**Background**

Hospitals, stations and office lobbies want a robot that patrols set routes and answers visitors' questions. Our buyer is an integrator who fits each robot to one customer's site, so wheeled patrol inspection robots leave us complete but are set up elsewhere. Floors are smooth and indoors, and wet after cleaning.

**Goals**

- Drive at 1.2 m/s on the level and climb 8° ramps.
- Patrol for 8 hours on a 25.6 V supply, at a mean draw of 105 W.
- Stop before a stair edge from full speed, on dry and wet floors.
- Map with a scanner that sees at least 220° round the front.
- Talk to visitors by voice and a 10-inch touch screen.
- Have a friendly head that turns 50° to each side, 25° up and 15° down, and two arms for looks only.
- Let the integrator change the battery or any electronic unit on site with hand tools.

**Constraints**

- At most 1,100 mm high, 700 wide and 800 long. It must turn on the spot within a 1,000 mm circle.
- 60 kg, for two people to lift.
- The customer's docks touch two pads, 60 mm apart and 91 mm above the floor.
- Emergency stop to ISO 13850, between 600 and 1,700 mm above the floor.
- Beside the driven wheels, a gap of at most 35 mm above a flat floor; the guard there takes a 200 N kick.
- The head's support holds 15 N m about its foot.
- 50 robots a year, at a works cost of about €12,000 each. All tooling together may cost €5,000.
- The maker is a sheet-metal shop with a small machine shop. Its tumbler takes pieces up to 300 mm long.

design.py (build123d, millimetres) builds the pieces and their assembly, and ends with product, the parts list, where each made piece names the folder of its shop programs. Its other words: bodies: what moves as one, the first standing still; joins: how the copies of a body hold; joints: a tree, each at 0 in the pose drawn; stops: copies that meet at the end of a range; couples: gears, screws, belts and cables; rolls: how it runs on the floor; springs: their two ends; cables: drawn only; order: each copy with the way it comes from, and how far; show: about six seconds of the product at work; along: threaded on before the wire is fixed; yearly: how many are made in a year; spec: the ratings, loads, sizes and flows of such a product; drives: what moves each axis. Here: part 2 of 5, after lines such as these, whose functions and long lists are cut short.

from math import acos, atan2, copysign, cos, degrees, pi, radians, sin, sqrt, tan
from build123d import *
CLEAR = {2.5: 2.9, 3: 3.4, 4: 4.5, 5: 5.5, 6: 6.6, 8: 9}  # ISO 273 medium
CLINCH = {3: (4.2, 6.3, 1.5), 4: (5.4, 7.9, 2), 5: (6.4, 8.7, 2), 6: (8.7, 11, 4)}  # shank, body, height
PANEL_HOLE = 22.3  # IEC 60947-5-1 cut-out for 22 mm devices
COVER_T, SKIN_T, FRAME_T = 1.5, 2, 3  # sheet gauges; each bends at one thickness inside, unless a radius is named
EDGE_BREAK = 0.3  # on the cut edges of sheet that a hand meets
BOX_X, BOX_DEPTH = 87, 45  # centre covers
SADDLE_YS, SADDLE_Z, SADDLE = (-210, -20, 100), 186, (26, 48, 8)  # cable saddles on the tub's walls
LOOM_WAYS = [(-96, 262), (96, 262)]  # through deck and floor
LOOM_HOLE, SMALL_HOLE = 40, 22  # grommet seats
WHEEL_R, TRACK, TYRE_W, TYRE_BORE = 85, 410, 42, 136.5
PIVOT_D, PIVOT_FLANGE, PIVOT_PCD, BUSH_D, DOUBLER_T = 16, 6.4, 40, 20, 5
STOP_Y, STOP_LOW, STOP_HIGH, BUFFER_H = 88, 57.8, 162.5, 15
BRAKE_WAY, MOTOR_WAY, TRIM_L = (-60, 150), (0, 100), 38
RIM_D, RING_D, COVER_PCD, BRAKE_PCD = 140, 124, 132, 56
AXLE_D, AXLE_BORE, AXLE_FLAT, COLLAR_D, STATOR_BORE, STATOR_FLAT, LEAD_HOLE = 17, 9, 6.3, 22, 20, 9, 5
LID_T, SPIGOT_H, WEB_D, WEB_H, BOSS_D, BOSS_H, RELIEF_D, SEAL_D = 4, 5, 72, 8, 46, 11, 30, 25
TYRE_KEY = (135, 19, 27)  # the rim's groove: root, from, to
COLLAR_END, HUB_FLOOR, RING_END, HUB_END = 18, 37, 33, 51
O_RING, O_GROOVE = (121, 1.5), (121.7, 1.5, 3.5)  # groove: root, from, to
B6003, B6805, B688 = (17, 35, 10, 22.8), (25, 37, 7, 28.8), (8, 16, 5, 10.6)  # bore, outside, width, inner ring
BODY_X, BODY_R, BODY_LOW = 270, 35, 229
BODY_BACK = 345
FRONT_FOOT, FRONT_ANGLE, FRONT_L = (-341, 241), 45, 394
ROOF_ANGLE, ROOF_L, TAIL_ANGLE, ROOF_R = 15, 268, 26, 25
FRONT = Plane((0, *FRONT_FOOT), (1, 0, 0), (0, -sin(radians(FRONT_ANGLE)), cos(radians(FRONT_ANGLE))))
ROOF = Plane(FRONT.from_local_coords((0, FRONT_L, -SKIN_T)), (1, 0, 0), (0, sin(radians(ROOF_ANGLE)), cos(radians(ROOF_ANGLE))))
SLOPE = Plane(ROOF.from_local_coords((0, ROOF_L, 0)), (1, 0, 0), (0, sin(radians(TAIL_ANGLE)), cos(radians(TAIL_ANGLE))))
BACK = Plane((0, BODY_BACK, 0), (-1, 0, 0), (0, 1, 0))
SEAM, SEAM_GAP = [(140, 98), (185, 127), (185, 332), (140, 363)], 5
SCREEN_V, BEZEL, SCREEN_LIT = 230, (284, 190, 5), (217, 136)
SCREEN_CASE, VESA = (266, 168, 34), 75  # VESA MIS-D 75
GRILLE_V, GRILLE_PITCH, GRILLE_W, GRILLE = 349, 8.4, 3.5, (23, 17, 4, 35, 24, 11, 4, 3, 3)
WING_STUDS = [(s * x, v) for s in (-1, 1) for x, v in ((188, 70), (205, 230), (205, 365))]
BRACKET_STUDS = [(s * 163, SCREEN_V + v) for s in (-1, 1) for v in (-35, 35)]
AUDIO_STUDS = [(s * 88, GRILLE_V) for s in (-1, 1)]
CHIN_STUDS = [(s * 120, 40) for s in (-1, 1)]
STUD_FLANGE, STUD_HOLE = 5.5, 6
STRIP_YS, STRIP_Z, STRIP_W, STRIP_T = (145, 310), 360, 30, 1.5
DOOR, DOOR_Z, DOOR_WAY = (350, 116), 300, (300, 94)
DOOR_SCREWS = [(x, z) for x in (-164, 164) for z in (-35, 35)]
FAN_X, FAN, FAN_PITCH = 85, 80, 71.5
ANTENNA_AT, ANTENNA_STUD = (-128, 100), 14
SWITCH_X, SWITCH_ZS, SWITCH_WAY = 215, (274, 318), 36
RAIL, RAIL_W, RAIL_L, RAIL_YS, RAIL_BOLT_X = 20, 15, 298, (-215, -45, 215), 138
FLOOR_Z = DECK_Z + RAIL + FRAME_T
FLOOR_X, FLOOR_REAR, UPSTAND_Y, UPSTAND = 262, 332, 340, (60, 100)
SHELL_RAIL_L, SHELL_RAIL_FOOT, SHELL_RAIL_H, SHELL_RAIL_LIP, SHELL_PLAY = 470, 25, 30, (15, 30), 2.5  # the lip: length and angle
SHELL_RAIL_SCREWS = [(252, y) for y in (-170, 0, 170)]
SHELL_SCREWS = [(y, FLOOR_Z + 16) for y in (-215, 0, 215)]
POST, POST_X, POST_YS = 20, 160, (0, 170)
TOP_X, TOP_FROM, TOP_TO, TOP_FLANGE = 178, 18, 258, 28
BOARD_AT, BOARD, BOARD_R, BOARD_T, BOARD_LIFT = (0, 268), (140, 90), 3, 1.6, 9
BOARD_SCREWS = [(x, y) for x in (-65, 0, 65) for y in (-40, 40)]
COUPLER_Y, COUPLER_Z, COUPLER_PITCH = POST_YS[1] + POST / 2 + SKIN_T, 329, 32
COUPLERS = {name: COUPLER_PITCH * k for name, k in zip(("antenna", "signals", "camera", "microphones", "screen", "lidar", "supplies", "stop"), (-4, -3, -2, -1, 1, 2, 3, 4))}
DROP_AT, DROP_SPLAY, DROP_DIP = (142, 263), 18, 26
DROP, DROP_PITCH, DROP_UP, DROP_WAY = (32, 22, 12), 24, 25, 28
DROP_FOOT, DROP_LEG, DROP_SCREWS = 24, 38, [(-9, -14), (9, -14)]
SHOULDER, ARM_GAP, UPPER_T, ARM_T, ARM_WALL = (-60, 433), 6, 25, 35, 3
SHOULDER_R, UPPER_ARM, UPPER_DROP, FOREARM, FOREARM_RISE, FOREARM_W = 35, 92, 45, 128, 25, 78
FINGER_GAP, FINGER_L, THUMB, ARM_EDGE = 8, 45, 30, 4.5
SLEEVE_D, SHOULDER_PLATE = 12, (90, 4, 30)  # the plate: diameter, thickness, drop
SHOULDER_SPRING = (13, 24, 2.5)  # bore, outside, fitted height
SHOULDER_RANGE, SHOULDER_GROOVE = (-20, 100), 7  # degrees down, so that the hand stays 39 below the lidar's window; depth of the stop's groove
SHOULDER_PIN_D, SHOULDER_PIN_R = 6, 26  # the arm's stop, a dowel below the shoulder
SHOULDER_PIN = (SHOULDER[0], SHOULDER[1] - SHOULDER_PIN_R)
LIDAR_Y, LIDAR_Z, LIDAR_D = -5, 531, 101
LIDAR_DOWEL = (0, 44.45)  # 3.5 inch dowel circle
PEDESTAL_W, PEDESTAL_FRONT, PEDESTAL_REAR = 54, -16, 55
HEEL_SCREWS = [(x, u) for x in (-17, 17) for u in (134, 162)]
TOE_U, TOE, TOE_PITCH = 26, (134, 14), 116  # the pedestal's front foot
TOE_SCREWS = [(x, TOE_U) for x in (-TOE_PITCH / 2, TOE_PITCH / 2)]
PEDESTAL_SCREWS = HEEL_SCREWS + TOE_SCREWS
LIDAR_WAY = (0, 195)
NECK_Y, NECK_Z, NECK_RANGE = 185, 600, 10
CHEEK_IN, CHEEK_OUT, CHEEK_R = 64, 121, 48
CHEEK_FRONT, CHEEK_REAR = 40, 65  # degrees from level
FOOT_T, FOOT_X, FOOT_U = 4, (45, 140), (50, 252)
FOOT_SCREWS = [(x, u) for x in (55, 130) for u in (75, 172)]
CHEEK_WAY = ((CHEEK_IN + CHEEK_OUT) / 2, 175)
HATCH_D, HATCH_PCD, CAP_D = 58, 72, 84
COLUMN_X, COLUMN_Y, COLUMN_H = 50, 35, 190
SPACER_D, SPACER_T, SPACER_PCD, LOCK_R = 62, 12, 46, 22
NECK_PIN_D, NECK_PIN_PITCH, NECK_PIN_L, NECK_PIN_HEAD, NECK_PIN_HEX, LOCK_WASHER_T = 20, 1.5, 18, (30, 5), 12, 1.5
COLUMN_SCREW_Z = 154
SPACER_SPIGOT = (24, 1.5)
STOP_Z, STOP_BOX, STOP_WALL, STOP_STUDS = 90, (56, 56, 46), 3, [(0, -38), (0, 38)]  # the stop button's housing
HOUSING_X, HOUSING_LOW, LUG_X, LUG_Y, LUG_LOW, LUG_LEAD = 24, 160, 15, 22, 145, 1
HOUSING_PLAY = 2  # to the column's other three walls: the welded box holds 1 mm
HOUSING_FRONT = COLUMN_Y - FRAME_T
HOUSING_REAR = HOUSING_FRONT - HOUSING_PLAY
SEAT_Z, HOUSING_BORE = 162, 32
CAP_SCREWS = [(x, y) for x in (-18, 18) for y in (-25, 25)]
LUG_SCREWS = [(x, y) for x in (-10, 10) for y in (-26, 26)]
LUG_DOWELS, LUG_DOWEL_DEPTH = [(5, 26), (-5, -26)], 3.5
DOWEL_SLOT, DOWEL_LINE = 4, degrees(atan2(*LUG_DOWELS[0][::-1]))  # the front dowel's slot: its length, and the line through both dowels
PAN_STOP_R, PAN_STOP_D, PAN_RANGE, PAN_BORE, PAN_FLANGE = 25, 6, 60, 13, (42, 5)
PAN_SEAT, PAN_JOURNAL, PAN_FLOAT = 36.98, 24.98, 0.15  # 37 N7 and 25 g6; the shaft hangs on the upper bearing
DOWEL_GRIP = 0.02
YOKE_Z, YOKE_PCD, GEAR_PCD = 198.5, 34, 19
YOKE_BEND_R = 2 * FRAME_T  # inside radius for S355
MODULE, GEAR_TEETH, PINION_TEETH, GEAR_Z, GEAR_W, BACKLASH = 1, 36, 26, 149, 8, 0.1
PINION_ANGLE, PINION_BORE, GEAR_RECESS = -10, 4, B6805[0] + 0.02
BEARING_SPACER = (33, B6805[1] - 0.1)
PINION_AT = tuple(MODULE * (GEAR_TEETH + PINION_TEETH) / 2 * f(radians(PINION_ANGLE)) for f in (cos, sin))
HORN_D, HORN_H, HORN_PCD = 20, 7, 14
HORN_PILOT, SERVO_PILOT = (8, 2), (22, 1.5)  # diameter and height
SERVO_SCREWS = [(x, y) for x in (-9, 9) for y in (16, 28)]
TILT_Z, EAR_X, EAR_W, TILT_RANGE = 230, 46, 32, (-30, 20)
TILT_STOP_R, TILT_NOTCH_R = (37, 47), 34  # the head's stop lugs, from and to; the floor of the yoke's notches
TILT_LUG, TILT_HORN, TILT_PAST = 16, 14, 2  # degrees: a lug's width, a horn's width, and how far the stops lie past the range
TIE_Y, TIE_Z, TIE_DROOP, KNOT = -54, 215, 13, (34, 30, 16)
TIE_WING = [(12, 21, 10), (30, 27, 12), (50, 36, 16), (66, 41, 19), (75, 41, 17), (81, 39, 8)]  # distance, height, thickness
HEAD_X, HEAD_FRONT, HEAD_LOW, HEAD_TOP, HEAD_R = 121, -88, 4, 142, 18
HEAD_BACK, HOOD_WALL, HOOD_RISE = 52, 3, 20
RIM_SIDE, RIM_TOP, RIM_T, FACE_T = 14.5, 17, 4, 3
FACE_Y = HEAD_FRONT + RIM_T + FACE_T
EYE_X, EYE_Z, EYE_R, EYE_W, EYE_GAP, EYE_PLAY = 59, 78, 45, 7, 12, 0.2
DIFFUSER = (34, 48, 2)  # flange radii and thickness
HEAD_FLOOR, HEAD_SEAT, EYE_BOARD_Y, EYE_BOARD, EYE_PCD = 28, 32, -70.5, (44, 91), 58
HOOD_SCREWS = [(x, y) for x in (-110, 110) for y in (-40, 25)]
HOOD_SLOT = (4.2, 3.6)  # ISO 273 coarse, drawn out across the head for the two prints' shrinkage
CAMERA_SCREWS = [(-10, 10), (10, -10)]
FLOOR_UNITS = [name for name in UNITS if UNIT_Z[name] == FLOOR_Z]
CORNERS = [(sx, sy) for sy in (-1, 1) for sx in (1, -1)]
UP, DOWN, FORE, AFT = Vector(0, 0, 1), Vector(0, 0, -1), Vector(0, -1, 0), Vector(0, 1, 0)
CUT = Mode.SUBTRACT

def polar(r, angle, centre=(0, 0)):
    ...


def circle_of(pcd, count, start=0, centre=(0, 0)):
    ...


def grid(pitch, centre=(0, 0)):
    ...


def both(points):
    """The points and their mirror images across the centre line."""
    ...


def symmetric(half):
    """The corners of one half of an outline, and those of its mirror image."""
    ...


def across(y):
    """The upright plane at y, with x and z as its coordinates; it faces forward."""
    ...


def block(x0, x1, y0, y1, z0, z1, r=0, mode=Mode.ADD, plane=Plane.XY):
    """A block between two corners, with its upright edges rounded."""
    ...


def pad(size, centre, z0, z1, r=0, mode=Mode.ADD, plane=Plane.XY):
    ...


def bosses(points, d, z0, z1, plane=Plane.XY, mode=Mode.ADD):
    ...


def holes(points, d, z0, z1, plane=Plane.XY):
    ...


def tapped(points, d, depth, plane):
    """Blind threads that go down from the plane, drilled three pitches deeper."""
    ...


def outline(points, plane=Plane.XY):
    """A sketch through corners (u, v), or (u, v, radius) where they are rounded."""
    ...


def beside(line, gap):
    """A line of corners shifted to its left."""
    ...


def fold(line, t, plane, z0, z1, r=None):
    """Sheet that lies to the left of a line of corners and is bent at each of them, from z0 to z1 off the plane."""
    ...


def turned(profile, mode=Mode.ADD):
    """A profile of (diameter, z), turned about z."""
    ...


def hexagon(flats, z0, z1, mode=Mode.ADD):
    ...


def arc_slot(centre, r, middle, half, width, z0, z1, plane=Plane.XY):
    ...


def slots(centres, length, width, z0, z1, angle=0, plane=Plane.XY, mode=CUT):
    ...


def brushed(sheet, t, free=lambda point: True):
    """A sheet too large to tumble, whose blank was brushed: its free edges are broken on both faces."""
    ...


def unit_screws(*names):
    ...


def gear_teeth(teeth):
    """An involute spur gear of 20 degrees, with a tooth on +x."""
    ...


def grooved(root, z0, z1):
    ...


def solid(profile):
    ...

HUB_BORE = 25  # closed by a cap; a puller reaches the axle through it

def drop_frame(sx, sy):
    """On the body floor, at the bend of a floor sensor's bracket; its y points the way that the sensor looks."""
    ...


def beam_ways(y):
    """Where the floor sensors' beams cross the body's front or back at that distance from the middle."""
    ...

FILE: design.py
def make_body_floor():
    """The equipment tray. Its two upstands carry the switches and the charging socket, so that no battery cable goes to the shell; its edges are notched for the floor sensors' beams."""
    low, (wide, high) = FLOOR_Z - FRAME_T, UPSTAND
    half = [(FLOOR_X, FLOOR_REAR, 5), (FLOOR_X, FRONT_FOOT[0] + 13, BODY_R)]
    with BuildPart() as floor:
        extrude(outline(symmetric(half), Plane.XY.offset(low)), FRAME_T)
        for s in (-1, 1):
            fold([(FLOOR_REAR - 10, low), (UPSTAND_Y, low), (UPSTAND_Y, FLOOR_Z + high)], FRAME_T, Plane.YZ, s * SWITCH_X - wide / 2, s * SWITCH_X + wide / 2)
        holes(both([(SWITCH_X, z) for z in SWITCH_ZS]), PANEL_HOLE, 0, FRAME_T, across(UPSTAND_Y))
        slots(both(SHELL_RAIL_SCREWS), CLEAR[5] + 2 * SHELL_PLAY, CLEAR[5], low, FLOOR_Z)
        holes(both([(RAIL_BOLT_X, y) for y in RAIL_YS] + [(POST_X, y) for y in POST_YS]), CLEAR[6], low, FLOOR_Z)
        holes(LOOM_WAYS, LOOM_HOLE, low, FLOOR_Z)
        holes([(BOARD_AT[0] + x, BOARD_AT[1] + y) for x, y in BOARD_SCREWS], 4.2, low, FLOOR_Z)
        holes(unit_screws(*FLOOR_UNITS), CLINCH[4][0], low, FLOOR_Z)
        for corner in CORNERS:
            holes(DROP_SCREWS, CLINCH[4][0], -FRAME_T, 0, Plane(drop_frame(*corner)))
            block(-DROP_WAY / 2, DROP_WAY / 2, 42, 90, -FRAME_T, 0, 4, CUT, Plane(drop_frame(*corner)))
    return floor.part


def make_shell_rail():
    """Its lip leads the shell on. It slides in the floor's slots to the welded shell's width, and is tightened from below once the shell is screwed to it."""
    outside, (lip, angle) = BODY_X - SKIN_T, SHELL_RAIL_LIP
    knee = (outside, FLOOR_Z + SHELL_RAIL_H)
    with BuildPart() as rail:
        fold([(outside - SHELL_RAIL_FOOT, FLOOR_Z), (outside, FLOOR_Z), knee, polar(lip, 90 + angle, knee)], FRAME_T, Plane.XZ, -SHELL_RAIL_L / 2, SHELL_RAIL_L / 2)
        holes(SHELL_SCREWS, CLINCH[5][0], outside - FRAME_T, outside, Plane.YZ)
        holes(SHELL_RAIL_SCREWS, CLINCH[5][0], FLOOR_Z, FLOOR_Z + FRAME_T)
    return rail.part


DROP_FACE = Plane((0, *polar(DROP_UP, 90 - DROP_DIP)), (-1, 0, 0), (0, *polar(1, -DROP_DIP)))


def make_sensor_bracket():
    """Aims a floor sensor; the sensor's plug passes through its leg."""
    with BuildPart() as bracket:
        fold([(-DROP_FOOT, 0), (0, 0), polar(DROP_LEG, 90 - DROP_DIP)], COVER_T, Plane.YZ, -DROP[0] / 2 - 2, DROP[0] / 2 + 2)
        holes(DROP_SCREWS, CLEAR[4], 0, COVER_T)
        holes(grid((DROP_PITCH, 0)), CLINCH[3][0], -COVER_T, 0, DROP_FACE)
        holes([(0, 0)], 10, -COVER_T, 0, DROP_FACE)
    return bracket.part


def make_plug_panel():
    """Faces the service door; every lead of the shell ends in one of its couplers."""
    half, top, face = POST_X - POST / 2 - 2, COUPLER_Z + 23, across(COUPLER_Y)
    with BuildPart() as panel:
        fold([(COUPLER_Y, COUPLER_Z - 18), (COUPLER_Y, top), (COUPLER_Y - 16, top)], SKIN_T, Plane.YZ, -half, half)
        pad((2 * POST_X + POST, 24), (0, COUPLER_Z), 0, SKIN_T, 3, plane=face)
        holes([(x, COUPLER_Z) for x in COUPLERS.values()], PANEL_HOLE, 0, SKIN_T, face)
        holes(both([(POST_X, COUPLER_Z)]), CLEAR[4], 0, SKIN_T, face)
    return panel.part


POST_LS = [ROOF.origin.Z - (y - ROOF.origin.Y) * tan(radians(ROOF_ANGLE)) - (SKIN_T + FRAME_T) / cos(radians(ROOF_ANGLE)) - FLOOR_Z for y in POST_YS]
POST_SCREWS = [(POST_X, ROOF.to_local_coords(Vector(0, y, FLOOR_Z + length)).Y) for y, length in zip(POST_YS, POST_LS)]


def post(length):
    """Its top is sawn to the roof's slope, and takes a screw from outside."""
    top = Plane((0, 0, length), ROOF.x_dir, ROOF.z_dir)
    with BuildPart() as bar:
        pad((POST, POST), (0, 0), 0, length + POST)
        split(bisect_by=top, keep=Keep.BOTTOM)
        tapped([(0, 0)], 6, 16, Plane((0, 0, 0), (1, 0, 0), DOWN))
        tapped([(0, 0)], 6, 13, top)
    return bar.part


def make_front_post():
    return post(POST_LS[0])


def make_rear_post():
    """Its cross thread holds the plug panel."""
    with BuildPart() as bar:
        add(post(POST_LS[1]))
        holes([(0, COUPLER_Z - FLOOR_Z)], 4, -POST / 2, POST / 2, Plane.XZ)
    return bar.part


def make_top_plate():
    """Leads the loads of neck and lidar into the posts, and lifts off with the shell. It lies in the roof's frame."""
    top = -SKIN_T
    through = (top - FRAME_T, top)
    with BuildPart() as plate:
        fold(symmetric([(TOP_X, top - TOP_FLANGE), (TOP_X, top)]), FRAME_T, Plane.XZ, -TOP_TO, -TOP_FROM)
        holes(both(POST_SCREWS), CLEAR[6] + 1, *through)
        holes(both(FOOT_SCREWS), CLINCH[6][0], *through)
        holes(PEDESTAL_SCREWS, CLINCH[4][0], *through)
        holes([*both([CHEEK_WAY]), LIDAR_WAY], SMALL_HOLE + 12, *through)
    return plate.part


# ---------------------------------------------------------------- body shell

def body_form():
    """The room inside the side shells, up to the outside of the roof."""
    foot, ridge, knee = FRONT.from_local_coords((0, 0, -SKIN_T)), ROOF.origin, SLOPE.origin
    shoulder = knee.Z - (BODY_BACK - knee.Y) * tan(radians(TAIL_ANGLE))
    half, r = BODY_X - SKIN_T, BODY_R - SKIN_T
    side = [(foot.Y, foot.Z), (foot.Y + 50, BODY_LOW), (BODY_BACK, BODY_LOW), (BODY_BACK, shoulder, ROOF_R), (knee.Y, knee.Z, ROOF_R), (ridge.Y, ridge.Z)]
    plan = [(-half, -SKIN_T, r), (half, -SKIN_T, r), (half, -700), (-half, -700)]
    with BuildPart() as form:
        extrude(outline(side, Plane.YZ), BODY_X, both=True)
        extrude(outline(plan, Plane(FRONT.origin, (1, 0, 0), -FRONT.y_dir)), 1000, both=True, mode=Mode.INTERSECT)
    return form.part


def front_panel_outline(gap, v0, v1):
    """The stepped line of the two seams, shifted outward by gap."""
    line = beside([(SEAM[0][0], v0), *SEAM, (SEAM[-1][0], v1)], -gap)
    half = [line[0], *((*p, 8 + s * gap) for p, s in zip(line[1:-1], (-1, 1, 1, -1))), line[-1]]
    return symmetric(half)


def shell_sheet():
    """The side, the rolled front corner and a wing of the front, in one sheet."""
    skin = [f for f in body_form().faces() if f.normal_at().dot(FRONT.z_dir) > 0.999 or f.normal_at().X > 0.1]
    through = (BODY_X - SKIN_T, BODY_X, Plane.YZ)
    with BuildPart() as shell:
        add(Solid.thicken(Shell(skin), SKIN_T))
        split(bisect_by=Plane.YZ)
        extrude(outline(front_panel_outline(SEAM_GAP / 2, -10, FRONT_L + 10), FRONT), 2 * SKIN_T, both=True, mode=CUT)
        slots(SHELL_SCREWS, CLEAR[5] + 2.5, CLEAR[5], *through[:2], 90, Plane.YZ)
        holes([(y, STRIP_Z) for y in STRIP_YS], PANEL_HOLE, *through)
        holes([(BODY_BACK - 10, STRIP_Z)], 5, *through)
        holes([SHOULDER], SLEEVE_D + 0.3, *through)
        holes([SHOULDER_PIN], SHOULDER_PIN_D - DOWEL_GRIP, *through)
    return shell.part


def make_left_shell():
    """The weld fills its seam with the roof."""
    roof = roof_sheet()
    return brushed(shell_sheet(), SKIN_T, lambda point: roof.distance_to(point) > EDGE_BREAK)


def make_right_shell():
    return mirror(make_left_shell(), Plane.YZ)


def roof_sheet():
    """Roof, rear slope and back wall; it is welded between the side shells. The wall is notched for the floor's switches and the floor sensors' beams."""
    skin = [f for f in body_form().faces() if abs(f.normal_at().X) < 0.01 and f.normal_at().Y > 0.1 and f.normal_at().Z > -0.01]
    with BuildPart() as roof:
        add(Solid.thicken(Shell(skin), -SKIN_T))
        holes(both(FOOT_SCREWS + POST_SCREWS), CLEAR[6] + 1, -SKIN_T, 0, ROOF)
        holes(PEDESTAL_SCREWS, CLEAR[4] + 1, -SKIN_T, 0, ROOF)
        holes(both([CHEEK_WAY]), SMALL_HOLE + 12, -SKIN_T, 0, ROOF)
        holes([LIDAR_WAY], PANEL_HOLE, -SKIN_T, 0, ROOF)
        holes([ANTENNA_AT], PANEL_HOLE, -SKIN_T, 0, SLOPE)
        slots(both([(SWITCH_X, BODY_LOW)]), 2 * (SWITCH_ZS[1] - BODY_LOW) + SWITCH_WAY, SWITCH_WAY, -SKIN_T, 0, 90, BACK)
        for x in beam_ways(BODY_BACK):
            pad((DROP_WAY, 20), (x, BODY_LOW), -SKIN_T, 0, 4, CUT, BACK)
        holes([(x, DOOR_Z + z) for x, z in DOOR_SCREWS], CLINCH[4][0], -SKIN_T, 0, BACK)
        pad(DOOR_WAY, (0, DOOR_Z), -SKIN_T, 0, 6, CUT, BACK)
    return roof.part


def make_roof():
    """Its sides are welded, and the front's skin covers its ridge."""
    return brushed(roof_sheet(), SKIN_T, lambda point: abs(point.X) < BODY_X - BODY_R / 2 and point.Y > 0)


SCREEN_WAY = (SCREEN_CASE[0] + 1, SCREEN_CASE[1] + 1)


def make_front_panel():
    """Carries the screen; its waveform slots open on the speaker and the microphones."""
    with BuildPart() as panel:
        extrude(outline(front_panel_outline(-SEAM_GAP / 2, 0, FRONT_L)), -SKIN_T)
        pad(SCREEN_WAY, (0, SCREEN_V), -SKIN_T, 0, 3, CUT)
        for k, length in enumerate(GRILLE):
            slots({(s * k * GRILLE_PITCH, GRILLE_V) for s in (-1, 1)}, length, GRILLE_W if length > 4 else length, -SKIN_T, 0, 90)
    return panel.part


def make_front_frame():
    """Ties the two wings and the front panel together, and closes the seams from behind. The wings' studs may stand 2.5 mm off in any direction, under wide washers."""
    through = (-2 * SKIN_T, -SKIN_T)
    with BuildPart() as frame:
        block(-222, 222, 1, FRONT_L - 3, *through, 4)
        pad(SCREEN_WAY, (0, SCREEN_V), *through, 3, CUT)
        pad((142, 40), (0, GRILLE_V), *through, 4, CUT)
        pad((200, 90), (0, 72), *through, 10, CUT)
        for x in beam_ways(-FRONT_FOOT[0]):
            pad((DROP_WAY, 20), (x, 0), *through, 4, CUT)
        holes(WING_STUDS, STUD_FLANGE + 2 * SHELL_PLAY, *through)
        holes(BRACKET_STUDS + AUDIO_STUDS + CHIN_STUDS, STUD_HOLE, *through)
    return frame.part


def make_screen_bracket():
    """Draws the bezel onto the panel by the screen's VESA 75 holes."""
    leg, foot, top, low = SCREEN_CASE[0] / 2 + 8, BRACKET_STUDS[-1][0] + 11, -2 * SKIN_T, -SCREEN_CASE[2]
    with BuildPart() as bracket:
        fold([(foot, top), (leg, top), (leg, low), (-leg, low), (-leg, top), (-foot, top)], SKIN_T, Plane.XZ, -50, 50)
        holes([(x, v - SCREEN_V) for x, v in BRACKET_STUDS], STUD_HOLE, top - SKIN_T, top)
        holes(grid((VESA, VESA)), CLEAR[4], low - SKIN_T, low)
    return bracket.part


def make_service_door():
    """Both fans blow in through its slots; the air leaves by the gap round the floor's nose."""
    with BuildPart() as door:
        pad(DOOR, (0, 0), 0, SKIN_T, 8)
        holes(DOOR_SCREWS + both(grid((FAN_PITCH, FAN_PITCH), (FAN_X, 0))), CLEAR[4], 0, SKIN_T)
        for k in range(-4, 5):
            slots(both([(FAN_X, 8 * k)]), 2 * round(sqrt(38**2 - (8 * k) ** 2)), 4.5, 0, SKIN_T)
    return door.part


def make_sensor_strip():
    """The bezel under each side's two ultrasonic sensors."""
    span = STRIP_YS[1] - STRIP_YS[0]
    with BuildPart() as strip:
        slots([(0, 0)], span + STRIP_W, STRIP_W, 0, STRIP_T, mode=Mode.ADD)
        holes(grid((span, 0)), PANEL_HOLE, 0, STRIP_T)
    return strip.part


def make_lidar_pedestal():
    """A level bridge on the sloping roof, screwed down at both ends; it holds the lidar ahead of the cheeks, for 245 degrees of view.
    Its front foot reaches out on both sides to where a driver passes the lidar."""
    sole = Plane(ROOF.origin - Vector(0, LIDAR_Y, LIDAR_Z), ROOF.x_dir, ROOF.z_dir)
    _, *heel = sole.from_local_coords((0, HEEL_SCREWS[1][1] + 9, 0))
    _, *toe = sole.from_local_coords((0, TOE_U, 0))
    on_roof = lambda y: (y, heel[1] + (heel[0] - y) * tan(radians(ROOF_ANGLE)))
    line = [toe, on_roof(PEDESTAL_FRONT), (PEDESTAL_FRONT, -FRAME_T), (PEDESTAL_REAR, -FRAME_T), on_roof(PEDESTAL_REAR), heel]
    with BuildPart() as bridge:
        fold(line, FRAME_T, Plane.YZ, -PEDESTAL_W / 2, PEDESTAL_W / 2)
        pad(TOE, (0, TOE_U), 0, FRAME_T, 4, plane=sole)
        holes([(0, 0)], CLEAR[6], -FRAME_T, 0)
        holes([LIDAR_DOWEL], 4 - DOWEL_GRIP, -FRAME_T, 0)
        holes(HEEL_SCREWS, CLEAR[4], -0.5, FRAME_T + 0.5, sole)
        slots(TOE_SCREWS, CLEAR[4] + 2, CLEAR[4], -0.5, FRAME_T + 0.5, 90, sole)
    return bridge.part


# ---------------------------------------------------------------- arms

ELBOW = polar(UPPER_ARM, 180 + UPPER_DROP)


def upper_arm_outline(inset):
    with BuildSketch() as side:
        SlotCenterPoint(polar(UPPER_ARM / 2, 180 + UPPER_DROP), (0, 0), 2 * (SHOULDER_R - inset))
    return side.sketch


def forearm_outline(inset):
    """The elbow and a hand with a thumb over it, seen from the side."""
    half, slit = FOREARM_W / 2 - inset, FOREARM_W / 2 - THUMB
    tip, root, jaw = inset - FOREARM, FINGER_L + inset - FOREARM, FINGER_GAP / 2 + inset
    hand = [(0, half), (tip, half, 18 - inset), (tip, slit + jaw + 1, 7 - inset), (root, slit + jaw - 1, 2), (root, slit - jaw + 1, 2), (tip, slit - jaw - 1, 7 - inset), (tip, -half, 14 - inset), (0, -half)]
    with BuildSketch() as side:
        with Locations(Pos(*ELBOW) * Rot(0, 0, -FOREARM_RISE)):
            Circle(half)
            add(outline(hand))
    return side.sketch


def make_left_arm():
    """A hollow print; its inner face has two powder holes, the seat of the insert and the groove of the shoulder's stop. Pulled down, it slips until it hangs."""
    low, high = SHOULDER_RANGE
    limbs = ((upper_arm_outline, UPPER_T), (forearm_outline, ARM_T))
    with BuildPart() as arm:
        for side, thick in limbs:
            with BuildPart() as limb:
                extrude(Plane.YZ * side(0), thick)
                fillet(limb.edges().group_by(Axis.X)[0] + limb.edges().group_by(Axis.X)[-1], ARM_EDGE)
        for side, thick in limbs:
            extrude(Plane.YZ.offset(ARM_WALL) * side(ARM_WALL), thick - 2 * ARM_WALL, mode=CUT)
        bosses([(0, 0)], 24, 0, UPPER_T, Plane.YZ)
        bosses([(0, 0)], 2 * SHOULDER_R - 4, 2, SHOULDER_GROOVE + ARM_WALL, Plane.YZ)
        arc_slot((0, 0), SHOULDER_PIN_R, 270 - (low + high) / 2, (high - low) / 2 - 0.68, SHOULDER_PIN_D + 0.6, 0, SHOULDER_GROOVE, Plane.YZ)
        holes([(0, 0)], 7, 0, 16, Plane.YZ)
        holes([ELBOW, polar(45, 180 + UPPER_DROP)], 8, 0, ARM_WALL, Plane.YZ)
    return arm.part


def make_right_arm():
    return mirror(make_left_arm(), Plane.YZ)


SLEEVE_L = ARM_GAP + SKIN_T + SHOULDER_PLATE[1] + SHOULDER_SPRING[2]
SHOULDER_SLEEVE = [(SLEEVE_D - 0.8, 0), (SLEEVE_D, 0.4), (SLEEVE_D, SLEEVE_L), (26, SLEEVE_L), (26, SLEEVE_L + 2.5), (25, SLEEVE_L + 3)]


def make_shoulder_sleeve():
    """The shoulder's journal. It seats on the arm and squeezes the wave washer by 1 mm, for 1 N m of drag; its screw gets locking compound."""
    with BuildPart() as sleeve:
        turned(solid(SHOULDER_SLEEVE))
        holes([(0, 0)], CLEAR[6], 0, SHOULDER_SLEEVE[-1][1])
    return sleeve.part


SHOULDER_WASHER = (12.5, 44)


def make_shoulder_washer():
    return make_ring(*SHOULDER_WASHER, 0, ARM_GAP)


def make_shoulder_plate():
    """Stiffens the skin against a pull on the hand; it hangs low, clear of the rolled corner."""
    across_plate, thick, drop = SHOULDER_PLATE
    with BuildPart() as plate:
        bosses([(drop, 0)], across_plate, 0, thick)
        holes([(0, 0)], SLEEVE_D + 0.3, 0, thick)
        holes([(SHOULDER_PIN_R, 0)], SHOULDER_PIN_D - DOWEL_GRIP, 0, thick)
    return plate.part


# ---------------------------------------------------------------- neck

FOOT = Plane(ROOF.from_local_coords((0, 0, FOOT_T)) - Vector(0, NECK_Y, NECK_Z), ROOF.x_dir, ROOF.z_dir)


def cheek_line(r):
    """Front foot, apex and rear foot of the two lines that touch a circle about the neck's root."""
    def meet(a, b):
        det = a[0] * b[1] - a[1] * b[0]
        return (a[2] * b[1] - a[1] * b[2]) / det, (a[0] * b[2] - a[2] * b[0]) / det

    front, rear = (*polar(1, CHEEK_FRONT + 90), r), (*polar(1, CHEEK_REAR - 90), r)
    foot = (FOOT.z_dir.Y, FOOT.z_dir.Z, FOOT.z_dir.dot(FOOT.origin))
    return [meet(front, foot), meet(front, rear), meet(rear, foot)]


def cheek_plate():
    front, apex, rear = cheek_line(CHEEK_R)
    extrude(outline([front, (*apex, CHEEK_R), rear], Plane.YZ), FRAME_T / 2, both=True)


def make_cheek_inner_plate():
    """The neck's bearing plate; the locking screw runs in its slot."""
    through = (-FRAME_T, FRAME_T, Plane.YZ)
    with BuildPart() as plate:
        cheek_plate()
        holes([(0, 0)], NECK_PIN_D + 0.2, *through)
        arc_slot((0, 0), LOCK_R, 90, NECK_RANGE - 0.8, CLEAR[6], *through)
    return plate.part


def make_cheek_outer_plate():
    through = (-FRAME_T, FRAME_T, Plane.YZ)
    with BuildPart() as plate:
        cheek_plate()
        holes([(0, 0)], HATCH_D, *through)
        holes(circle_of(HATCH_PCD, 3, 90), CLINCH[3][0], *through)
    return plate.part


def make_cheek_band():
    half = (CHEEK_OUT - CHEEK_IN) / 2 - FRAME_T
    front, apex, rear = cheek_line(CHEEK_R - FRAME_T)
    with BuildPart() as band:
        fold([front, apex, polar(0.6, CHEEK_REAR, rear)], FRAME_T, Plane.YZ, -half, half, CHEEK_R - FRAME_T)
    return band.part


def make_cheek_foot():
    """The same plate serves both cheeks; its slots take up the fork's width."""
    middle = CHEEK_WAY[0]
    with BuildPart() as foot:
        block(FOOT_X[0] - middle, FOOT_X[1] - middle, *FOOT_U, 0, FOOT_T, 6)
        slots([(x - middle, u) for x, u in FOOT_SCREWS], CLEAR[6] + 2, CLEAR[6], 0, FOOT_T)
        holes([(0, CHEEK_WAY[1])], SMALL_HOLE, 0, FOOT_T)
    return foot.part


def make_cheek_cap():
    """Closes the hatch by which the neck is set."""
    with BuildPart() as cap:
        bosses([(0, 0)], CAP_D, 0, COVER_T)
        holes(circle_of(HATCH_PCD, 3, 180), CLEAR[3], 0, COVER_T)
    return cap.part


def column_outline(half):
    with BuildSketch(Plane.YZ) as side:
        Circle(half)
        Rectangle(2 * half, COLUMN_H, align=(Align.CENTER, Align.MIN))
    return side.sketch


def make_column_side():
    through = (-FRAME_T, FRAME_T, Plane.YZ)
    with BuildPart() as plate:
        extrude(column_outline(COLUMN_Y), FRAME_T / 2, both=True)
        holes([(0, 0)], NECK_PIN_D + 2, *through)
        holes(circle_of(SPACER_PCD, 3, 270), CLINCH[4][0], *through)
    return plate.part


def make_column_band():
    with BuildPart() as band:
        extrude(column_outline(COLUMN_Y), COLUMN_X - FRAME_T, both=True)
        extrude(column_outline(COLUMN_Y - FRAME_T), COLUMN_X, both=True, mode=CUT)
        holes([(0, COLUMN_SCREW_Z)], CLEAR[8], -COLUMN_Y, COLUMN_Y, Plane.XZ)
        holes([(0, STOP_Z)], SMALL_HOLE, -COLUMN_Y, 0, Plane.XZ)
    return band.part


def make_stop_housing():
    """Holds the stop button on the column's back, 690 mm above the floor."""
    wide, high, deep = STOP_BOX
    with BuildPart() as box:
        pad(STOP_BOX, (0, 0), 0, deep, 8)
        fillet(box.edges().group_by(Axis.Z)[-1], 3)
        pad((22, 2 * STOP_STUDS[1][1] + 16), (0, 0), 0, STOP_WALL, 6)
        pad((wide - 2 * STOP_WALL, high - 2 * STOP_WALL), (0, 0), 0, deep - STOP_WALL, 5, CUT)
        holes([(0, 0)], PANEL_HOLE, 0, deep)
        holes(STOP_STUDS, STUD_HOLE, 0, STOP_WALL)
    return box.part


SPACER_H = SPACER_T + SPACER_SPIGOT[1]

NECK_SPACER = [(SPACER_D - 1, 0), (SPACER_D, 0.5), (SPACER_D, SPACER_T - 0.5), (SPACER_D - 1, SPACER_T), (SPACER_SPIGOT[0], SPACER_T), (SPACER_SPIGOT[0], SPACER_H - 0.3), (SPACER_SPIGOT[0] - 0.6, SPACER_H)]
COUNTERBORE = (8, 4.5)


def make_neck_spacer():
    """Screwed to the column; it takes the hollow pin and the locking screw, and its spigot centres the friction washer."""
    with BuildPart() as spacer:
        turned(solid(NECK_SPACER))
        holes([(0, 0)], NECK_PIN_D, 0, SPACER_H)
        holes([(-LOCK_R, 0)], 6, 0, SPACER_T)
        holes(circle_of(SPACER_PCD, 3), CLEAR[4], 0, SPACER_T)
        holes(circle_of(SPACER_PCD, 3), COUNTERBORE[0], SPACER_T - COUNTERBORE[1], SPACER_T)
    return spacer.part


FRICTION_T, FRICTION_BORE = CHEEK_IN - COLUMN_X - SPACER_T, SPACER_SPIGOT[0] + 0.2


def make_neck_friction_washer():
    with BuildPart() as washer:
        bosses([(0, 0)], SPACER_D, 0, FRICTION_T)
        holes([(0, 0)], FRICTION_BORE, 0, FRICTION_T)
        holes([(-LOCK_R, 0)], CLEAR[6], 0, FRICTION_T)
    return washer.part


NECK_PIN = [(NECK_PIN_D - 2, -NECK_PIN_L), (NECK_PIN_D, 1 - NECK_PIN_L), (NECK_PIN_D, 0), (NECK_PIN_HEAD[0], 0), (NECK_PIN_HEAD[0], NECK_PIN_HEAD[1] - 1), (NECK_PIN_HEAD[0] - 2, NECK_PIN_HEAD[1])]
NECK_PIN_RELIEF = (17.8, -7.5, -4.5)


def make_neck_pin():
    """A hollow journal, tightened once by a key to a steady drag and held by locking compound; the cables then pass through its hexagon."""
    with BuildPart() as pin:
        turned(solid(NECK_PIN))
        grooved(*NECK_PIN_RELIEF)
        holes([(0, 0)], NECK_PIN_HEX + 0.3, -NECK_PIN_L, NECK_PIN_HEAD[1])
        hexagon(NECK_PIN_HEX, -NECK_PIN_L, NECK_PIN_HEAD[1], CUT)
    return pin.part


# ---------------------------------------------------------------- pan and tilt unit

PAN_STOP_DEPTH = 13


def make_pan_housing():
    """It seats on the column's front wall alone. Both bearings go in from above; the gears run between its two lugs."""
    with BuildPart() as housing:
        block(-HOUSING_X, HOUSING_X, -HOUSING_FRONT, HOUSING_REAR, HOUSING_LOW, COLUMN_H, 3)
        block(-LUG_X, LUG_X, -HOUSING_FRONT, -LUG_Y, LUG_LOW, HOUSING_LOW)
        block(-LUG_X, LUG_X, LUG_Y, HOUSING_REAR, LUG_LOW, HOUSING_LOW)
        chamfer(housing.edges().group_by(Axis.Z)[0].sort_by(Axis.Y)[0], LUG_LEAD)
        holes([(0, COLUMN_SCREW_Z)], 8, -COLUMN_Y, COLUMN_Y, Plane.XZ)
        turned(solid([(HOUSING_BORE, HOUSING_LOW), (HOUSING_BORE, SEAT_Z), (PAN_SEAT, SEAT_Z), (PAN_SEAT, COLUMN_H - 0.4), (B6805[1] + 0.8, COLUMN_H)]), CUT)
        tapped(CAP_SCREWS, 3, 7, Plane.XY.offset(COLUMN_H))
        tapped(LUG_SCREWS, 3, 7, Plane((0, 0, LUG_LOW), (1, 0, 0), DOWN))
        holes(LUG_DOWELS, 3 - DOWEL_GRIP, LUG_LOW, LUG_LOW + LUG_DOWEL_DEPTH)
        holes(LUG_DOWELS, 2.8, LUG_LOW, LUG_LOW + LUG_DOWEL_DEPTH + 1.5)
        holes([(0, PAN_STOP_R)], PAN_STOP_D - DOWEL_GRIP, COLUMN_H - PAN_STOP_DEPTH, COLUMN_H)
        holes([(0, PAN_STOP_R)], PAN_STOP_D - 0.2, COLUMN_H - PAN_STOP_DEPTH - 1.5, COLUMN_H)
    return housing.part


SPACER_L = COLUMN_H - SEAT_Z - 2 * B6805[2]


def make_bearing_spacer():
    return make_ring(*BEARING_SPACER, 0, SPACER_L)


def make_column_cap():
    """Closes the column and keeps the pan bearings in."""
    with BuildPart() as cap:
        pad((2 * COLUMN_X, 2 * COLUMN_Y), (0, 0), 0, FRAME_T, 2)
        holes([(0, 0)], 33, 0, FRAME_T)
        holes(CAP_SCREWS, CLEAR[3], 0, FRAME_T)
        holes([(0, PAN_STOP_R)], PAN_STOP_D + 0.6, 0, FRAME_T)
    return cap.part


SHOULDER_D = 28.5  # bears on the inner rings only
PAN_SHAFT = [(B6805[0] - 1, HOUSING_LOW), (PAN_JOURNAL, HOUSING_LOW + 0.5), (PAN_JOURNAL, COLUMN_H), (SHOULDER_D, COLUMN_H), (SHOULDER_D, YOKE_Z - PAN_FLANGE[1]), (PAN_FLANGE[0], YOKE_Z - PAN_FLANGE[1]),
             (PAN_FLANGE[0], YOKE_Z - 0.5), (PAN_FLANGE[0] - 1, YOKE_Z)]


def make_pan_shaft():
    """Hollow for the head's cables; its flange overlaps the cap against dust."""
    with BuildPart() as shaft:
        turned(solid(PAN_SHAFT))
        holes([(0, 0)], PAN_BORE, HOUSING_LOW, YOKE_Z)
        holes(circle_of(YOKE_PCD, 4, 45), 3, YOKE_Z - PAN_FLANGE[1], YOKE_Z)
        tapped(circle_of(GEAR_PCD, 3), 3, 7, Plane((0, 0, HOUSING_LOW), (1, 0, 0), DOWN))
    return shaft.part


LINER_L = YOKE_Z + FRAME_T - GEAR_Z + 1
CABLE_LINER = [(PAN_BORE - 0.4, -LINER_L), (PAN_BORE + 0.09, 1 - LINER_L), (PAN_BORE + 0.09, 0), (20, 0), (20, 1.5), (19, 2)]
LINER_BORE = 11


def make_cable_liner():
    """Keeps the head's cables off the edges of gear, shaft and yoke."""
    with BuildPart() as liner:
        turned(solid(CABLE_LINER))
        holes([(0, 0)], LINER_BORE, -LINER_L, CABLE_LINER[-1][1])
    return liner.part


GEAR_H = SEAT_Z - PAN_FLOAT - GEAR_Z


def make_pan_gear():
    with BuildPart() as gear:
        extrude(gear_teeth(GEAR_TEETH), GEAR_W)
        bosses([(0, 0)], SHOULDER_D, GEAR_W, GEAR_H)
        holes([(0, 0)], GEAR_RECESS, HOUSING_LOW - GEAR_Z, GEAR_H)
        holes([(0, 0)], PAN_BORE, 0, GEAR_H)
        holes(circle_of(GEAR_PCD, 3), CLEAR[3], 0, HOUSING_LOW - GEAR_Z)
    return gear.part


PINION_SPIGOT = [(HORN_PILOT[0] - 0.6, -HORN_PILOT[1]), (HORN_PILOT[0] - 0.02, 0.3 - HORN_PILOT[1]), (HORN_PILOT[0] - 0.02, 0)]


def make_pan_pinion():
    """Its spigot centres it in the servo's horn."""
    with BuildPart() as pinion:
        extrude(gear_teeth(PINION_TEETH), GEAR_W)
        turned(solid(PINION_SPIGOT))
        holes([(0, 0)], PINION_BORE, -HORN_PILOT[1], GEAR_W)
        holes(circle_of(HORN_PCD, 4, 45), CLEAR[3], 0, GEAR_W)
    return pinion.part


def make_servo_plate():
    """A reamed hole on one of the housing's dowels places it, and a slot on the other clocks it. With the bore round the servo's pilot, they hold the gears' centres within 0.1 mm."""
    with BuildPart() as plate:
        block(-LUG_X - 1, COLUMN_X - FRAME_T - HOUSING_PLAY, -HOUSING_REAR, HOUSING_REAR, 0, FRAME_T, 4)
        holes([(0, 0)], 18, 0, FRAME_T)
        holes([PINION_AT], SERVO_PILOT[0], 0, FRAME_T)
        holes(LUG_DOWELS[:1], 3 + DOWEL_GRIP, 0, FRAME_T)
        slots(LUG_DOWELS[1:], DOWEL_SLOT, 3 + DOWEL_GRIP, 0, FRAME_T, DOWEL_LINE)
        holes(LUG_SCREWS, CLEAR[3], 0, FRAME_T)
        holes([(PINION_AT[0] + x, PINION_AT[1] + y) for x, y in SERVO_SCREWS], CLEAR[2.5], 0, FRAME_T)
    return plate.part


def make_tilt_yoke():
    """One ear holds the tilt servo, the other the idler; the front lug carries the bow tie. The pan's stop runs in a slot too narrow for a finger.
    Each ear ends, up inside the head, in two horns that stop the tilt: 100 N on top of the hood puts 170 N on a horn, and 7 MPa on the nylon."""
    axis, reach = TILT_Z - YOKE_Z, TILT_STOP_R[1]
    rear, front = (90 + angle + s * (TILT_PAST + TILT_LUG / 2) for angle, s in zip(TILT_RANGE, (-1, 1)))
    corner = lambda r, angle, radius: (*polar(r, angle, (0, axis)), radius)
    ear = [(EAR_W / 2, axis), corner(reach, rear - TILT_HORN, 3), corner(reach, rear, 1), corner(TILT_NOTCH_R, rear, 1.5),
           corner(TILT_NOTCH_R / cos(radians(front - rear) / 2), (front + rear) / 2, 30),
           corner(TILT_NOTCH_R, front, 1.5), corner(reach, front, 1), corner(reach, front + TILT_HORN, 3), (-EAR_W / 2, axis)]
    with BuildPart() as yoke:
        fold([(-EAR_X, axis), (-EAR_X, 0), (EAR_X, 0), (EAR_X, axis)], FRAME_T, Plane.XZ, -EAR_W / 2, EAR_W / 2, YOKE_BEND_R)
        for s in (-1, 1):
            extrude(outline(ear, Plane.YZ.offset(s * EAR_X)), -s * FRAME_T)
        fold([(TIE_Y, TIE_Z - YOKE_Z + 10), (TIE_Y, 0), (0, 0)], FRAME_T, Plane.YZ, -13, 13, YOKE_BEND_R)
        bosses([(0, 0)], 2 * PAN_STOP_R + 18, 0, FRAME_T)
        holes([(0, 0)], PAN_BORE + 3, 0, FRAME_T)
        holes(circle_of(YOKE_PCD, 4, 45), CLEAR[3], 0, FRAME_T)
        arc_slot((0, 0), PAN_STOP_R, 90, PAN_RANGE + 4, PAN_STOP_D + 1, 0, FRAME_T)
        holes([(0, axis)], SERVO_PILOT[0] + 0.3, EAR_X - FRAME_T, EAR_X, Plane.YZ)
        holes([(x, axis + y) for x, y in SERVO_SCREWS], CLEAR[2.5], EAR_X - FRAME_T, EAR_X, Plane.YZ)
        holes([(0, axis)], 6.2, -EAR_X, FRAME_T - EAR_X, Plane.YZ)
        holes([(0, TIE_Z - YOKE_Z)], CLEAR[8], -FRAME_T, 0, across(TIE_Y))
    return yoke.part


# ---------------------------------------------------------------- bow tie and head

def make_bow_tie():
    """A knot, two drooping loops and two tails behind them; the cheeks at its back clock it on the yoke's lug."""
    with BuildPart() as tie:
        for reach, high, thick in TIE_WING:
            with BuildSketch(Plane.YZ.rotated((0, TIE_DROOP, 0)).offset(reach)):
                with Locations((-0.5 - thick / 2 - (19 - thick) / 6, 0)):
                    RectangleRounded(thick, high, 0.3 * thick)
        loft()
        extrude(outline([(10, -4), (63, -4), (66, 17, 3), (40, 16), (10, 9)], Plane.XZ), 5)
        mirror(about=Plane.YZ)
        knot = outline([(x * KNOT[0] / 2, z * KNOT[1] / 2 - 1, 6) for x, z in ((-1, -1), (1, -1), (1, 1), (-1, 1))], Plane.XZ)
        extrude(knot, KNOT[2])
        fillet(tie.faces().filter_by(Plane.XZ).sort_by(Axis.Y)[0].outer_wire().edges(), 3)
        for s in (-1, 1):
            block(s * 13.3, s * 16.5, -6, 8, -FRAME_T, 0, plane=Plane.XZ)
        holes([(0, 0)], CLEAR[8], 0, KNOT[2], Plane.XZ)
        holes([(0, 0)], 17, KNOT[2] - 5, KNOT[2], Plane.XZ)
    return tie.part


def make_hood():
    """A rounded arch with a rim round the face; it is open below, and its lower edge rises to the rear."""
    arch = lambda inset: [(inset - HEAD_X, 0), (HEAD_X - inset, 0), (HEAD_X - inset, HEAD_TOP - inset, HEAD_R - inset), (inset - HEAD_X, HEAD_TOP - inset, HEAD_R - inset)]
    with BuildPart() as hood:
        extrude(outline(arch(0), across(HEAD_BACK)), HEAD_BACK - HEAD_FRONT)
        for end, r in ((0, 3), (-1, 5)):
            fillet(hood.edges().group_by(Axis.Y)[end].filter_by(lambda e: e.center().Z > 1), r)
        extrude(outline(arch(HOOD_WALL), across(HEAD_BACK - HOOD_WALL)), HEAD_BACK - HOOD_WALL - HEAD_FRONT - RIM_T, mode=CUT)
        block(RIM_SIDE - HEAD_X, HEAD_X - RIM_SIDE, -10, HEAD_TOP - RIM_TOP, -RIM_T, 0, 2, CUT, across(HEAD_FRONT))
        below = [(HEAD_FRONT, -1), (HEAD_BACK, -1), (HEAD_BACK, HEAD_LOW + HOOD_RISE), (FACE_Y, HEAD_LOW), (HEAD_FRONT, HEAD_LOW)]
        extrude(outline(below, Plane.YZ), HEAD_X, both=True, mode=CUT)
        seat = HEAD_SEAT
        for x, y in HOOD_SCREWS:
            pad((16, 10), (x * (HEAD_X - 10) / abs(x), y), seat, seat + 14, 2)
        holes(HOOD_SCREWS, 4, seat, seat + 8)
    return hood.part


def eye_arcs(centres, play, plane):
    """The upper and the lower arc of each eye."""
    with BuildSketch(plane) as arcs:
        with Locations(*centres):
            Circle(EYE_R - play)
            Circle(EYE_R - EYE_W + play, mode=CUT)
            Rectangle(2 * EYE_R + 2, EYE_GAP + 2 * play, mode=CUT)
    return arcs.sketch


EYES = both([(EYE_X, EYE_Z)])
FACE_X, FACE_TOP = HEAD_X - HOOD_WALL - 1, HEAD_TOP - 10


def make_face_panel():
    """Smoked acrylic; the camera looks through it."""
    with BuildPart() as face:
        extrude(outline([(-FACE_X, HEAD_LOW, 1), (FACE_X, HEAD_LOW, 1), (FACE_X, FACE_TOP, 10), (-FACE_X, FACE_TOP, 10)], Plane.XZ), FACE_T)
        extrude(eye_arcs(EYES, 0, Plane.XZ), FACE_T, mode=CUT)
    return face.part


def make_eye_diffuser():
    """An opal ring, trapped behind the face, whose two arcs fill the face's slots."""
    with BuildPart() as ring:
        turned([(2 * DIFFUSER[0], 0), (2 * DIFFUSER[1], 0), (2 * DIFFUSER[1], -DIFFUSER[2]), (2 * DIFFUSER[0], -DIFFUSER[2])])
        extrude(eye_arcs([(0, 0)], EYE_PLAY, Plane.XY), FACE_T)
    return ring.part


IDLER_X, IDLER_EAR = EAR_X + 4, 7  # inner face and thickness of the head's ears
IDLER_SEAT, CAMERA_Y = B688[1] + 0.04, -68


def make_head_frame():
    """Holds face, diffusers, eye boards and camera; its two ears hang on the tilt axis, and its floor is cut away where it would close on the yoke.
    A lug on each ear drops between the yoke's horns, and ribs lead the hood's loads to it."""
    front, seat = across(FACE_Y), HEAD_SEAT
    eye_screws = [p for eye in EYES for p in circle_of(EYE_PCD, 3, 0, eye)]
    camera_screws = [(x - EYE_X, EYE_Z + z) for x, z in CAMERA_SCREWS]
    with BuildPart() as frame:
        extrude(outline([(-FACE_X, HEAD_FLOOR), (FACE_X, HEAD_FLOOR), (FACE_X, FACE_TOP, 10), (-FACE_X, FACE_TOP, 10)], front), -5)
        block(-FACE_X, FACE_X, FACE_Y, HEAD_BACK - HOOD_WALL - 1, HEAD_FLOOR, seat)
        extrude(outline([(FACE_Y, seat), (-62, seat), (FACE_Y + 5, FACE_TOP - 12), (FACE_Y, FACE_TOP - 12)], Plane.YZ), 1.5, both=True)
        block(1 - IDLER_X, IDLER_X - 1, -60, HEAD_BACK + 3, HEAD_FLOOR, seat, 3, CUT)
        for s in (-1, 1):
            extrude(outline(symmetric([(16, TILT_STOP_R[1] + 3, 4), (28, seat), (28, 2, 8), (11, -13, 10)]), Plane.YZ.offset(s * IDLER_X)), s * IDLER_EAR)
            extrude(outline(symmetric([(*polar(r, 90 - TILT_LUG / 2), 1) for r in TILT_STOP_R]), Plane.YZ.offset(s * IDLER_X)), s * (EAR_X - FRAME_T - 0.5 - IDLER_X))
        for x, y in HOOD_SCREWS:
            root = Vector(copysign(IDLER_X + IDLER_EAR / 2, x), copysign(12, y))
            run = Vector(x, y) - root
            rib = [(0, seat), (run.length - 12, seat), (run.length - 12, seat + 3), (0, TILT_STOP_R[1])]
            extrude(outline(rib, Plane(root, run, run.cross(UP))), 2, both=True)
        with BuildSketch(front):
            with Locations(*EYES):
                Circle(DIFFUSER[1] + 0.3)
                Circle(DIFFUSER[0] - 0.3, mode=CUT)
        extrude(amount=-DIFFUSER[2], mode=CUT)
        extrude(eye_arcs(EYES, -1, front), -5, mode=CUT)
        for points, y in ((eye_screws, EYE_BOARD_Y), (camera_screws, CAMERA_Y)):
            bosses(points, 8, FACE_Y - y, 0, front)
            holes(points, 4, FACE_Y - y, FACE_Y - y + 7.5, front)
        holes([(-EYE_X, EYE_Z)], 15, -5, 0, front)
        slots(HOOD_SCREWS, *HOOD_SLOT, HEAD_FLOOR, seat)
        holes(circle_of(HORN_PCD, 4, 45), CLEAR[3], IDLER_X, IDLER_X + IDLER_EAR, Plane.YZ)
        holes([(0, 0)], B688[1] - 3, -IDLER_X - IDLER_EAR, -IDLER_X, Plane.YZ)
        with Locations(Plane.YZ.offset(-IDLER_X - IDLER_EAR)):
            Cylinder(IDLER_SEAT / 2, B688[2], align=(Align.CENTER, Align.CENTER, Align.MIN), mode=CUT)
            with Locations((0, 0, B688[2])):
                Cone(IDLER_SEAT / 2, B688[1] / 2 - 1.5, 1.4, align=(Align.CENTER, Align.CENTER, Align.MIN), mode=CUT)
    return frame.part


def make_eye_board():
    """32 white LEDs behind a diffuser."""
    with BuildPart() as board:
        turned([(EYE_BOARD[0], 0), (EYE_BOARD[1], 0), (EYE_BOARD[1], BOARD_T), (EYE_BOARD[0], BOARD_T)])
        holes(circle_of(EYE_PCD, 3), 3.2, 0, BOARD_T)
    return board.part


def make_power_board():
    """Six fused branches of the battery rail and the 5 V converter for the eyes."""
    with BuildPart() as board:
        pad(BOARD, (0, 0), 0, BOARD_T, BOARD_R)
        holes(BOARD_SCREWS, 3.2, 0, BOARD_T)
    return board.part


# ---------------------------------------------------------------- standard parts

def make_ring(bore, outside, z0, z1):
    with BuildPart() as ring:
        turned([(bore, z0), (outside, z0), (outside, z1), (bore, z1)])
    return ring.part


def shank(d, length):
    return [(0, -length), (0.78 * d, -length), (d, 0.1 * d - length), (d, 0)]


def make_button_screw(d, length):
    head, key = {2.5: (4.7, 1.5), 3: (5.7, 2), 4: (7.6, 2.5), 5: (9.5, 3), 6: (10.5, 4), 8: (14, 5)}[d]  # ISO 7380
    with BuildPart() as screw:
        turned([*shank(d, length), (head, 0), (head, 0.08 * d), (0.9 * head, 0.22 * d), (0.68 * head, 0.42 * d), (0.42 * head, 0.55 * d), (0, 0.55 * d)])
        hexagon(key, 0.2 * d, d, CUT)
    return screw.part


def make_cap_screw(d, length):
    head, key = {3: (5.5, 2.5), 4: (7, 3), 5: (8.5, 4), 6: (10, 5)}[d]  # ISO 4762
    with BuildPart() as screw:
        turned([*shank(d, length), (head, 0), (head, 0.9 * d), (0.9 * head, d), (0, d)])
        hexagon(key, 0.45 * d, d, CUT)
    return screw.part


def make_clinch_nut(d):
    shank_d, body, high = CLINCH[d]
    with BuildPart() as nut:
        turned([(d, -0.9), (shank_d, -0.9), (shank_d, 0), (body, 0), (body, high), (d, high)])
    return nut.part


def make_lock_nut(d):
    flats, high, top = {4: (7, 3.2, 5), 6: (10, 5.2, 7), 8: (13, 6.8, 9.2)}[d]  # ISO 10511
    with BuildPart() as nut:
        hexagon(flats, 0, high)
        bosses([(0, 0)], 0.9 * flats, high, top)
        holes([(0, 0)], d, 0, top)
    return nut.part


def make_flange_nut():
    with BuildPart() as nut:
        bosses([(0, 0)], 10, 0, 1)
        hexagon(7, 1, 4.5)
        holes([(0, 0)], 4, 0, 4.5)
    return nut.part


def make_panel_nut():
    with BuildPart() as nut:
        hexagon(26, 0, 4)
        holes([(0, 0)], 22, 0, 4)
    return nut.part


def make_weld_stud():
    with BuildPart() as stud:
        turned(solid([(STUD_FLANGE, 0), (STUD_FLANGE, 0.8), (4, 0.8), (4, 11.6), (3.2, 12)]))
    return stud.part


def make_cover_spacer():
    with BuildPart() as spacer:
        hexagon(7, 0, BOX_DEPTH)
        turned([*shank(4, 8), (0, 0)])
        holes([(0, 0)], 4, BOX_DEPTH - 10, BOX_DEPTH)
    return spacer.part


def make_dowel(d, length):
    with BuildPart() as dowel:
        turned(solid([(d - 0.6, 0), (d, 0.5), (d, length - 0.5), (d - 0.6, length)]))
    return dowel.part


def make_idler_screw():
    with BuildPart() as screw:
        turned([*shank(6, 11), (7.97, 0), (7.97, 12), (13, 12), (13, 17.5), (0, 17.5)])  # ISO 7379
        hexagon(4, 14, 17.5, CUT)
    return screw.part


def make_e_clip():
    with BuildPart() as clip:
        turned([(12, 0), (23, 0), (23, 1.3), (12, 1.3)])  # DIN 6799
        extrude(outline([(0, -5), (12, -6), (12, 6), (0, 5)]), 1.3, mode=CUT)
    return clip.part


def make_inner_ring(bearing):
    return make_ring(bearing[0], bearing[3], 0, bearing[2])


def make_outer_ring(bearing):
    return make_ring(bearing[3] + 0.2, bearing[1], 0, bearing[2])


def make_flanged_bush():
    with BuildPart() as bush:
        turned([(PIVOT_D, -10), (BUSH_D + 0.05, -10), (BUSH_D + 0.05, 0), (24, 0), (24, 1.5), (PIVOT_D, 1.5)])
    return bush.part


def make_buffer():
    with BuildPart() as buffer:
        turned([*shank(6, 10), (20, 0), (20, BUFFER_H), (0, BUFFER_H)])
    return buffer.part


def make_grommet(hole, t):
    with BuildPart() as grommet:
        turned([(hole - 4, -t - 2), (hole - 1, -t - 2), (hole + 2, -t - 0.5), (hole + 2, -t), (hole, -t), (hole, 0), (hole + 3, 0), (hole + 3, 1.5), (hole - 4, 1.5)])
    return grommet.part


def make_slot_grommet():
    """Edge trim round the arch of the motor cable's way."""
    with BuildPart() as grommet:
        for grown, z0, z1, mode in ((3, 0, 1.5, Mode.ADD), (0, -FRAME_T, 0, Mode.ADD), (2, -FRAME_T - 1, -FRAME_T, Mode.ADD), (-4, -FRAME_T - 1, 1.5, CUT)):
            slots([(TRIM_L, 0)], 2 * TRIM_L + SMALL_HOLE + grown, SMALL_HOLE + grown, z0, z1, mode=mode)
        split(bisect_by=Plane.YZ.offset(TRIM_L), keep=Keep.BOTTOM)
    return grommet.part


GLAND_WAYS = {"lidar": (5, (3, 2)), "lidar supply": (3, (-3, 2))}


def make_roof_gland():
    with BuildPart() as gland:
        turned(solid([(22, -10), (22, 0), (29, 0), (29, 1.5), (25, 1.5), (25, 15, 4), (16, 18)]))
        hexagon(26, 1.5, 6)
        for d, way in GLAND_WAYS.values():
            holes([way], d + 0.1, -10, 18)
    return gland.part


def make_cable_saddle():
    deep, high, wide = SADDLE
    with BuildPart() as saddle:
        pad((26, 26), (0, 0), 0, 1.5, 2)
        block(-high / 2, high / 2, 0, deep, -wide / 2, wide / 2, 3, plane=Plane.XZ)
        block(1.5 - high / 2, high / 2 - 1.5, 1.5, deep - 1.5, -wide / 2, wide / 2, 2, CUT, Plane.XZ)
    return saddle.part


def make_cable_bush(bore, hole, length):
    with BuildPart() as bush:
        turned([(bore, -length), (hole, -length), (hole, 0), (hole + 1.5, 0), (hole + 1.5, 1), (bore, 1)])
    return bush.part


def make_pin_bush():
    """Slit along its length: it is wrapped round the leads once their plugs are through the pin."""
    length = NECK_PIN_L + NECK_PIN_HEAD[1] + 1
    with BuildPart() as bush:
        add(make_cable_bush(10, NECK_PIN_HEX + 0.6, length))
        block(0, NECK_PIN_HEX, -0.2, 0.2, -length, 1, mode=CUT)
    return bush.part


def make_o_ring():
    with BuildPart() as ring:
        Torus((O_GROOVE[0] + O_RING[1]) / 2, O_RING[1] / 2)
    return ring.part


# ---------------------------------------------------------------- bought units

def make_tyre():
    """Stretched onto the rim, where its rib drops into the groove."""
    rib, start, stop = TYRE_KEY[0] - 2, TYRE_KEY[1] + 0.3, TYRE_KEY[2] - 0.3
    with BuildPart() as tyre:
        turned([(TYRE_BORE, 0), (2 * WHEEL_R, 0, 7), (2 * WHEEL_R, TYRE_W, 7), (TYRE_BORE, TYRE_W)])
        turned([(rib, start), (TYRE_BORE, start), (TYRE_BORE, stop), (rib, stop)])
        for z in (0.35 * TYRE_W, 0.65 * TYRE_W):
            grooved(2 * WHEEL_R - 4, z - 1, z + 1)
    return tyre.part


def make_hub_cap():
    with BuildPart() as cap:
        turned(solid([(HUB_BORE + 0.6, -2.5), (HUB_BORE + 0.6, 0), (30, 0), (27, 1.5)]))
    return cap.part


def make_motor_stator():
    """27 wound teeth on a carrier whose bore has a flat."""
    with BuildPart() as stator:
        turned([(0, COLLAR_END), (64, COLLAR_END), (64, 10), (76, 10), (76, 32), (64, 32), (64, 22), (30, 22), (30, HUB_FLOOR - 1), (0, HUB_FLOOR - 1)])
        with BuildSketch(Plane.XY.offset(10)):
            Circle(55.5)
            Circle(37, mode=CUT)
            with PolarLocations(54, 27, 180 / 27):
                Rectangle(6, 2.5, mode=CUT)
        extrude(amount=22)
        with BuildSketch(Plane.XY.offset(6.5)):
            with PolarLocations(45, 27):
                Rectangle(11, 8)
        extrude(amount=29)
        with BuildSketch():
            Circle(STATOR_BORE / 2)
            with Locations((STATOR_FLAT + 5, 0)):
                Rectangle(10, STATOR_BORE, mode=CUT)
        extrude(amount=HUB_FLOOR, mode=CUT)
        holes([(0, 0)], STATOR_BORE, COLLAR_END, COLLAR_END + 1)
    return stator.part


def make_motor_rotor():
    """30 magnets in a steel ring."""
    with BuildPart() as rotor:
        turned([(112.5, 9), (RING_D - 0.06, 9), (RING_D - 0.06, RING_END), (112.5, RING_END)])
        with Locations((0, 0, RING_END / 2)):
            with PolarLocations(57, 30):
                Box(3.5, 1.2, 2 * RING_END, mode=CUT)
    return rotor.part


def make_encoder_head():
    with BuildPart() as head:
        block(-30, -20, -8, 8, BOSS_H + 0.8, COLLAR_END, 1)
    return head.part
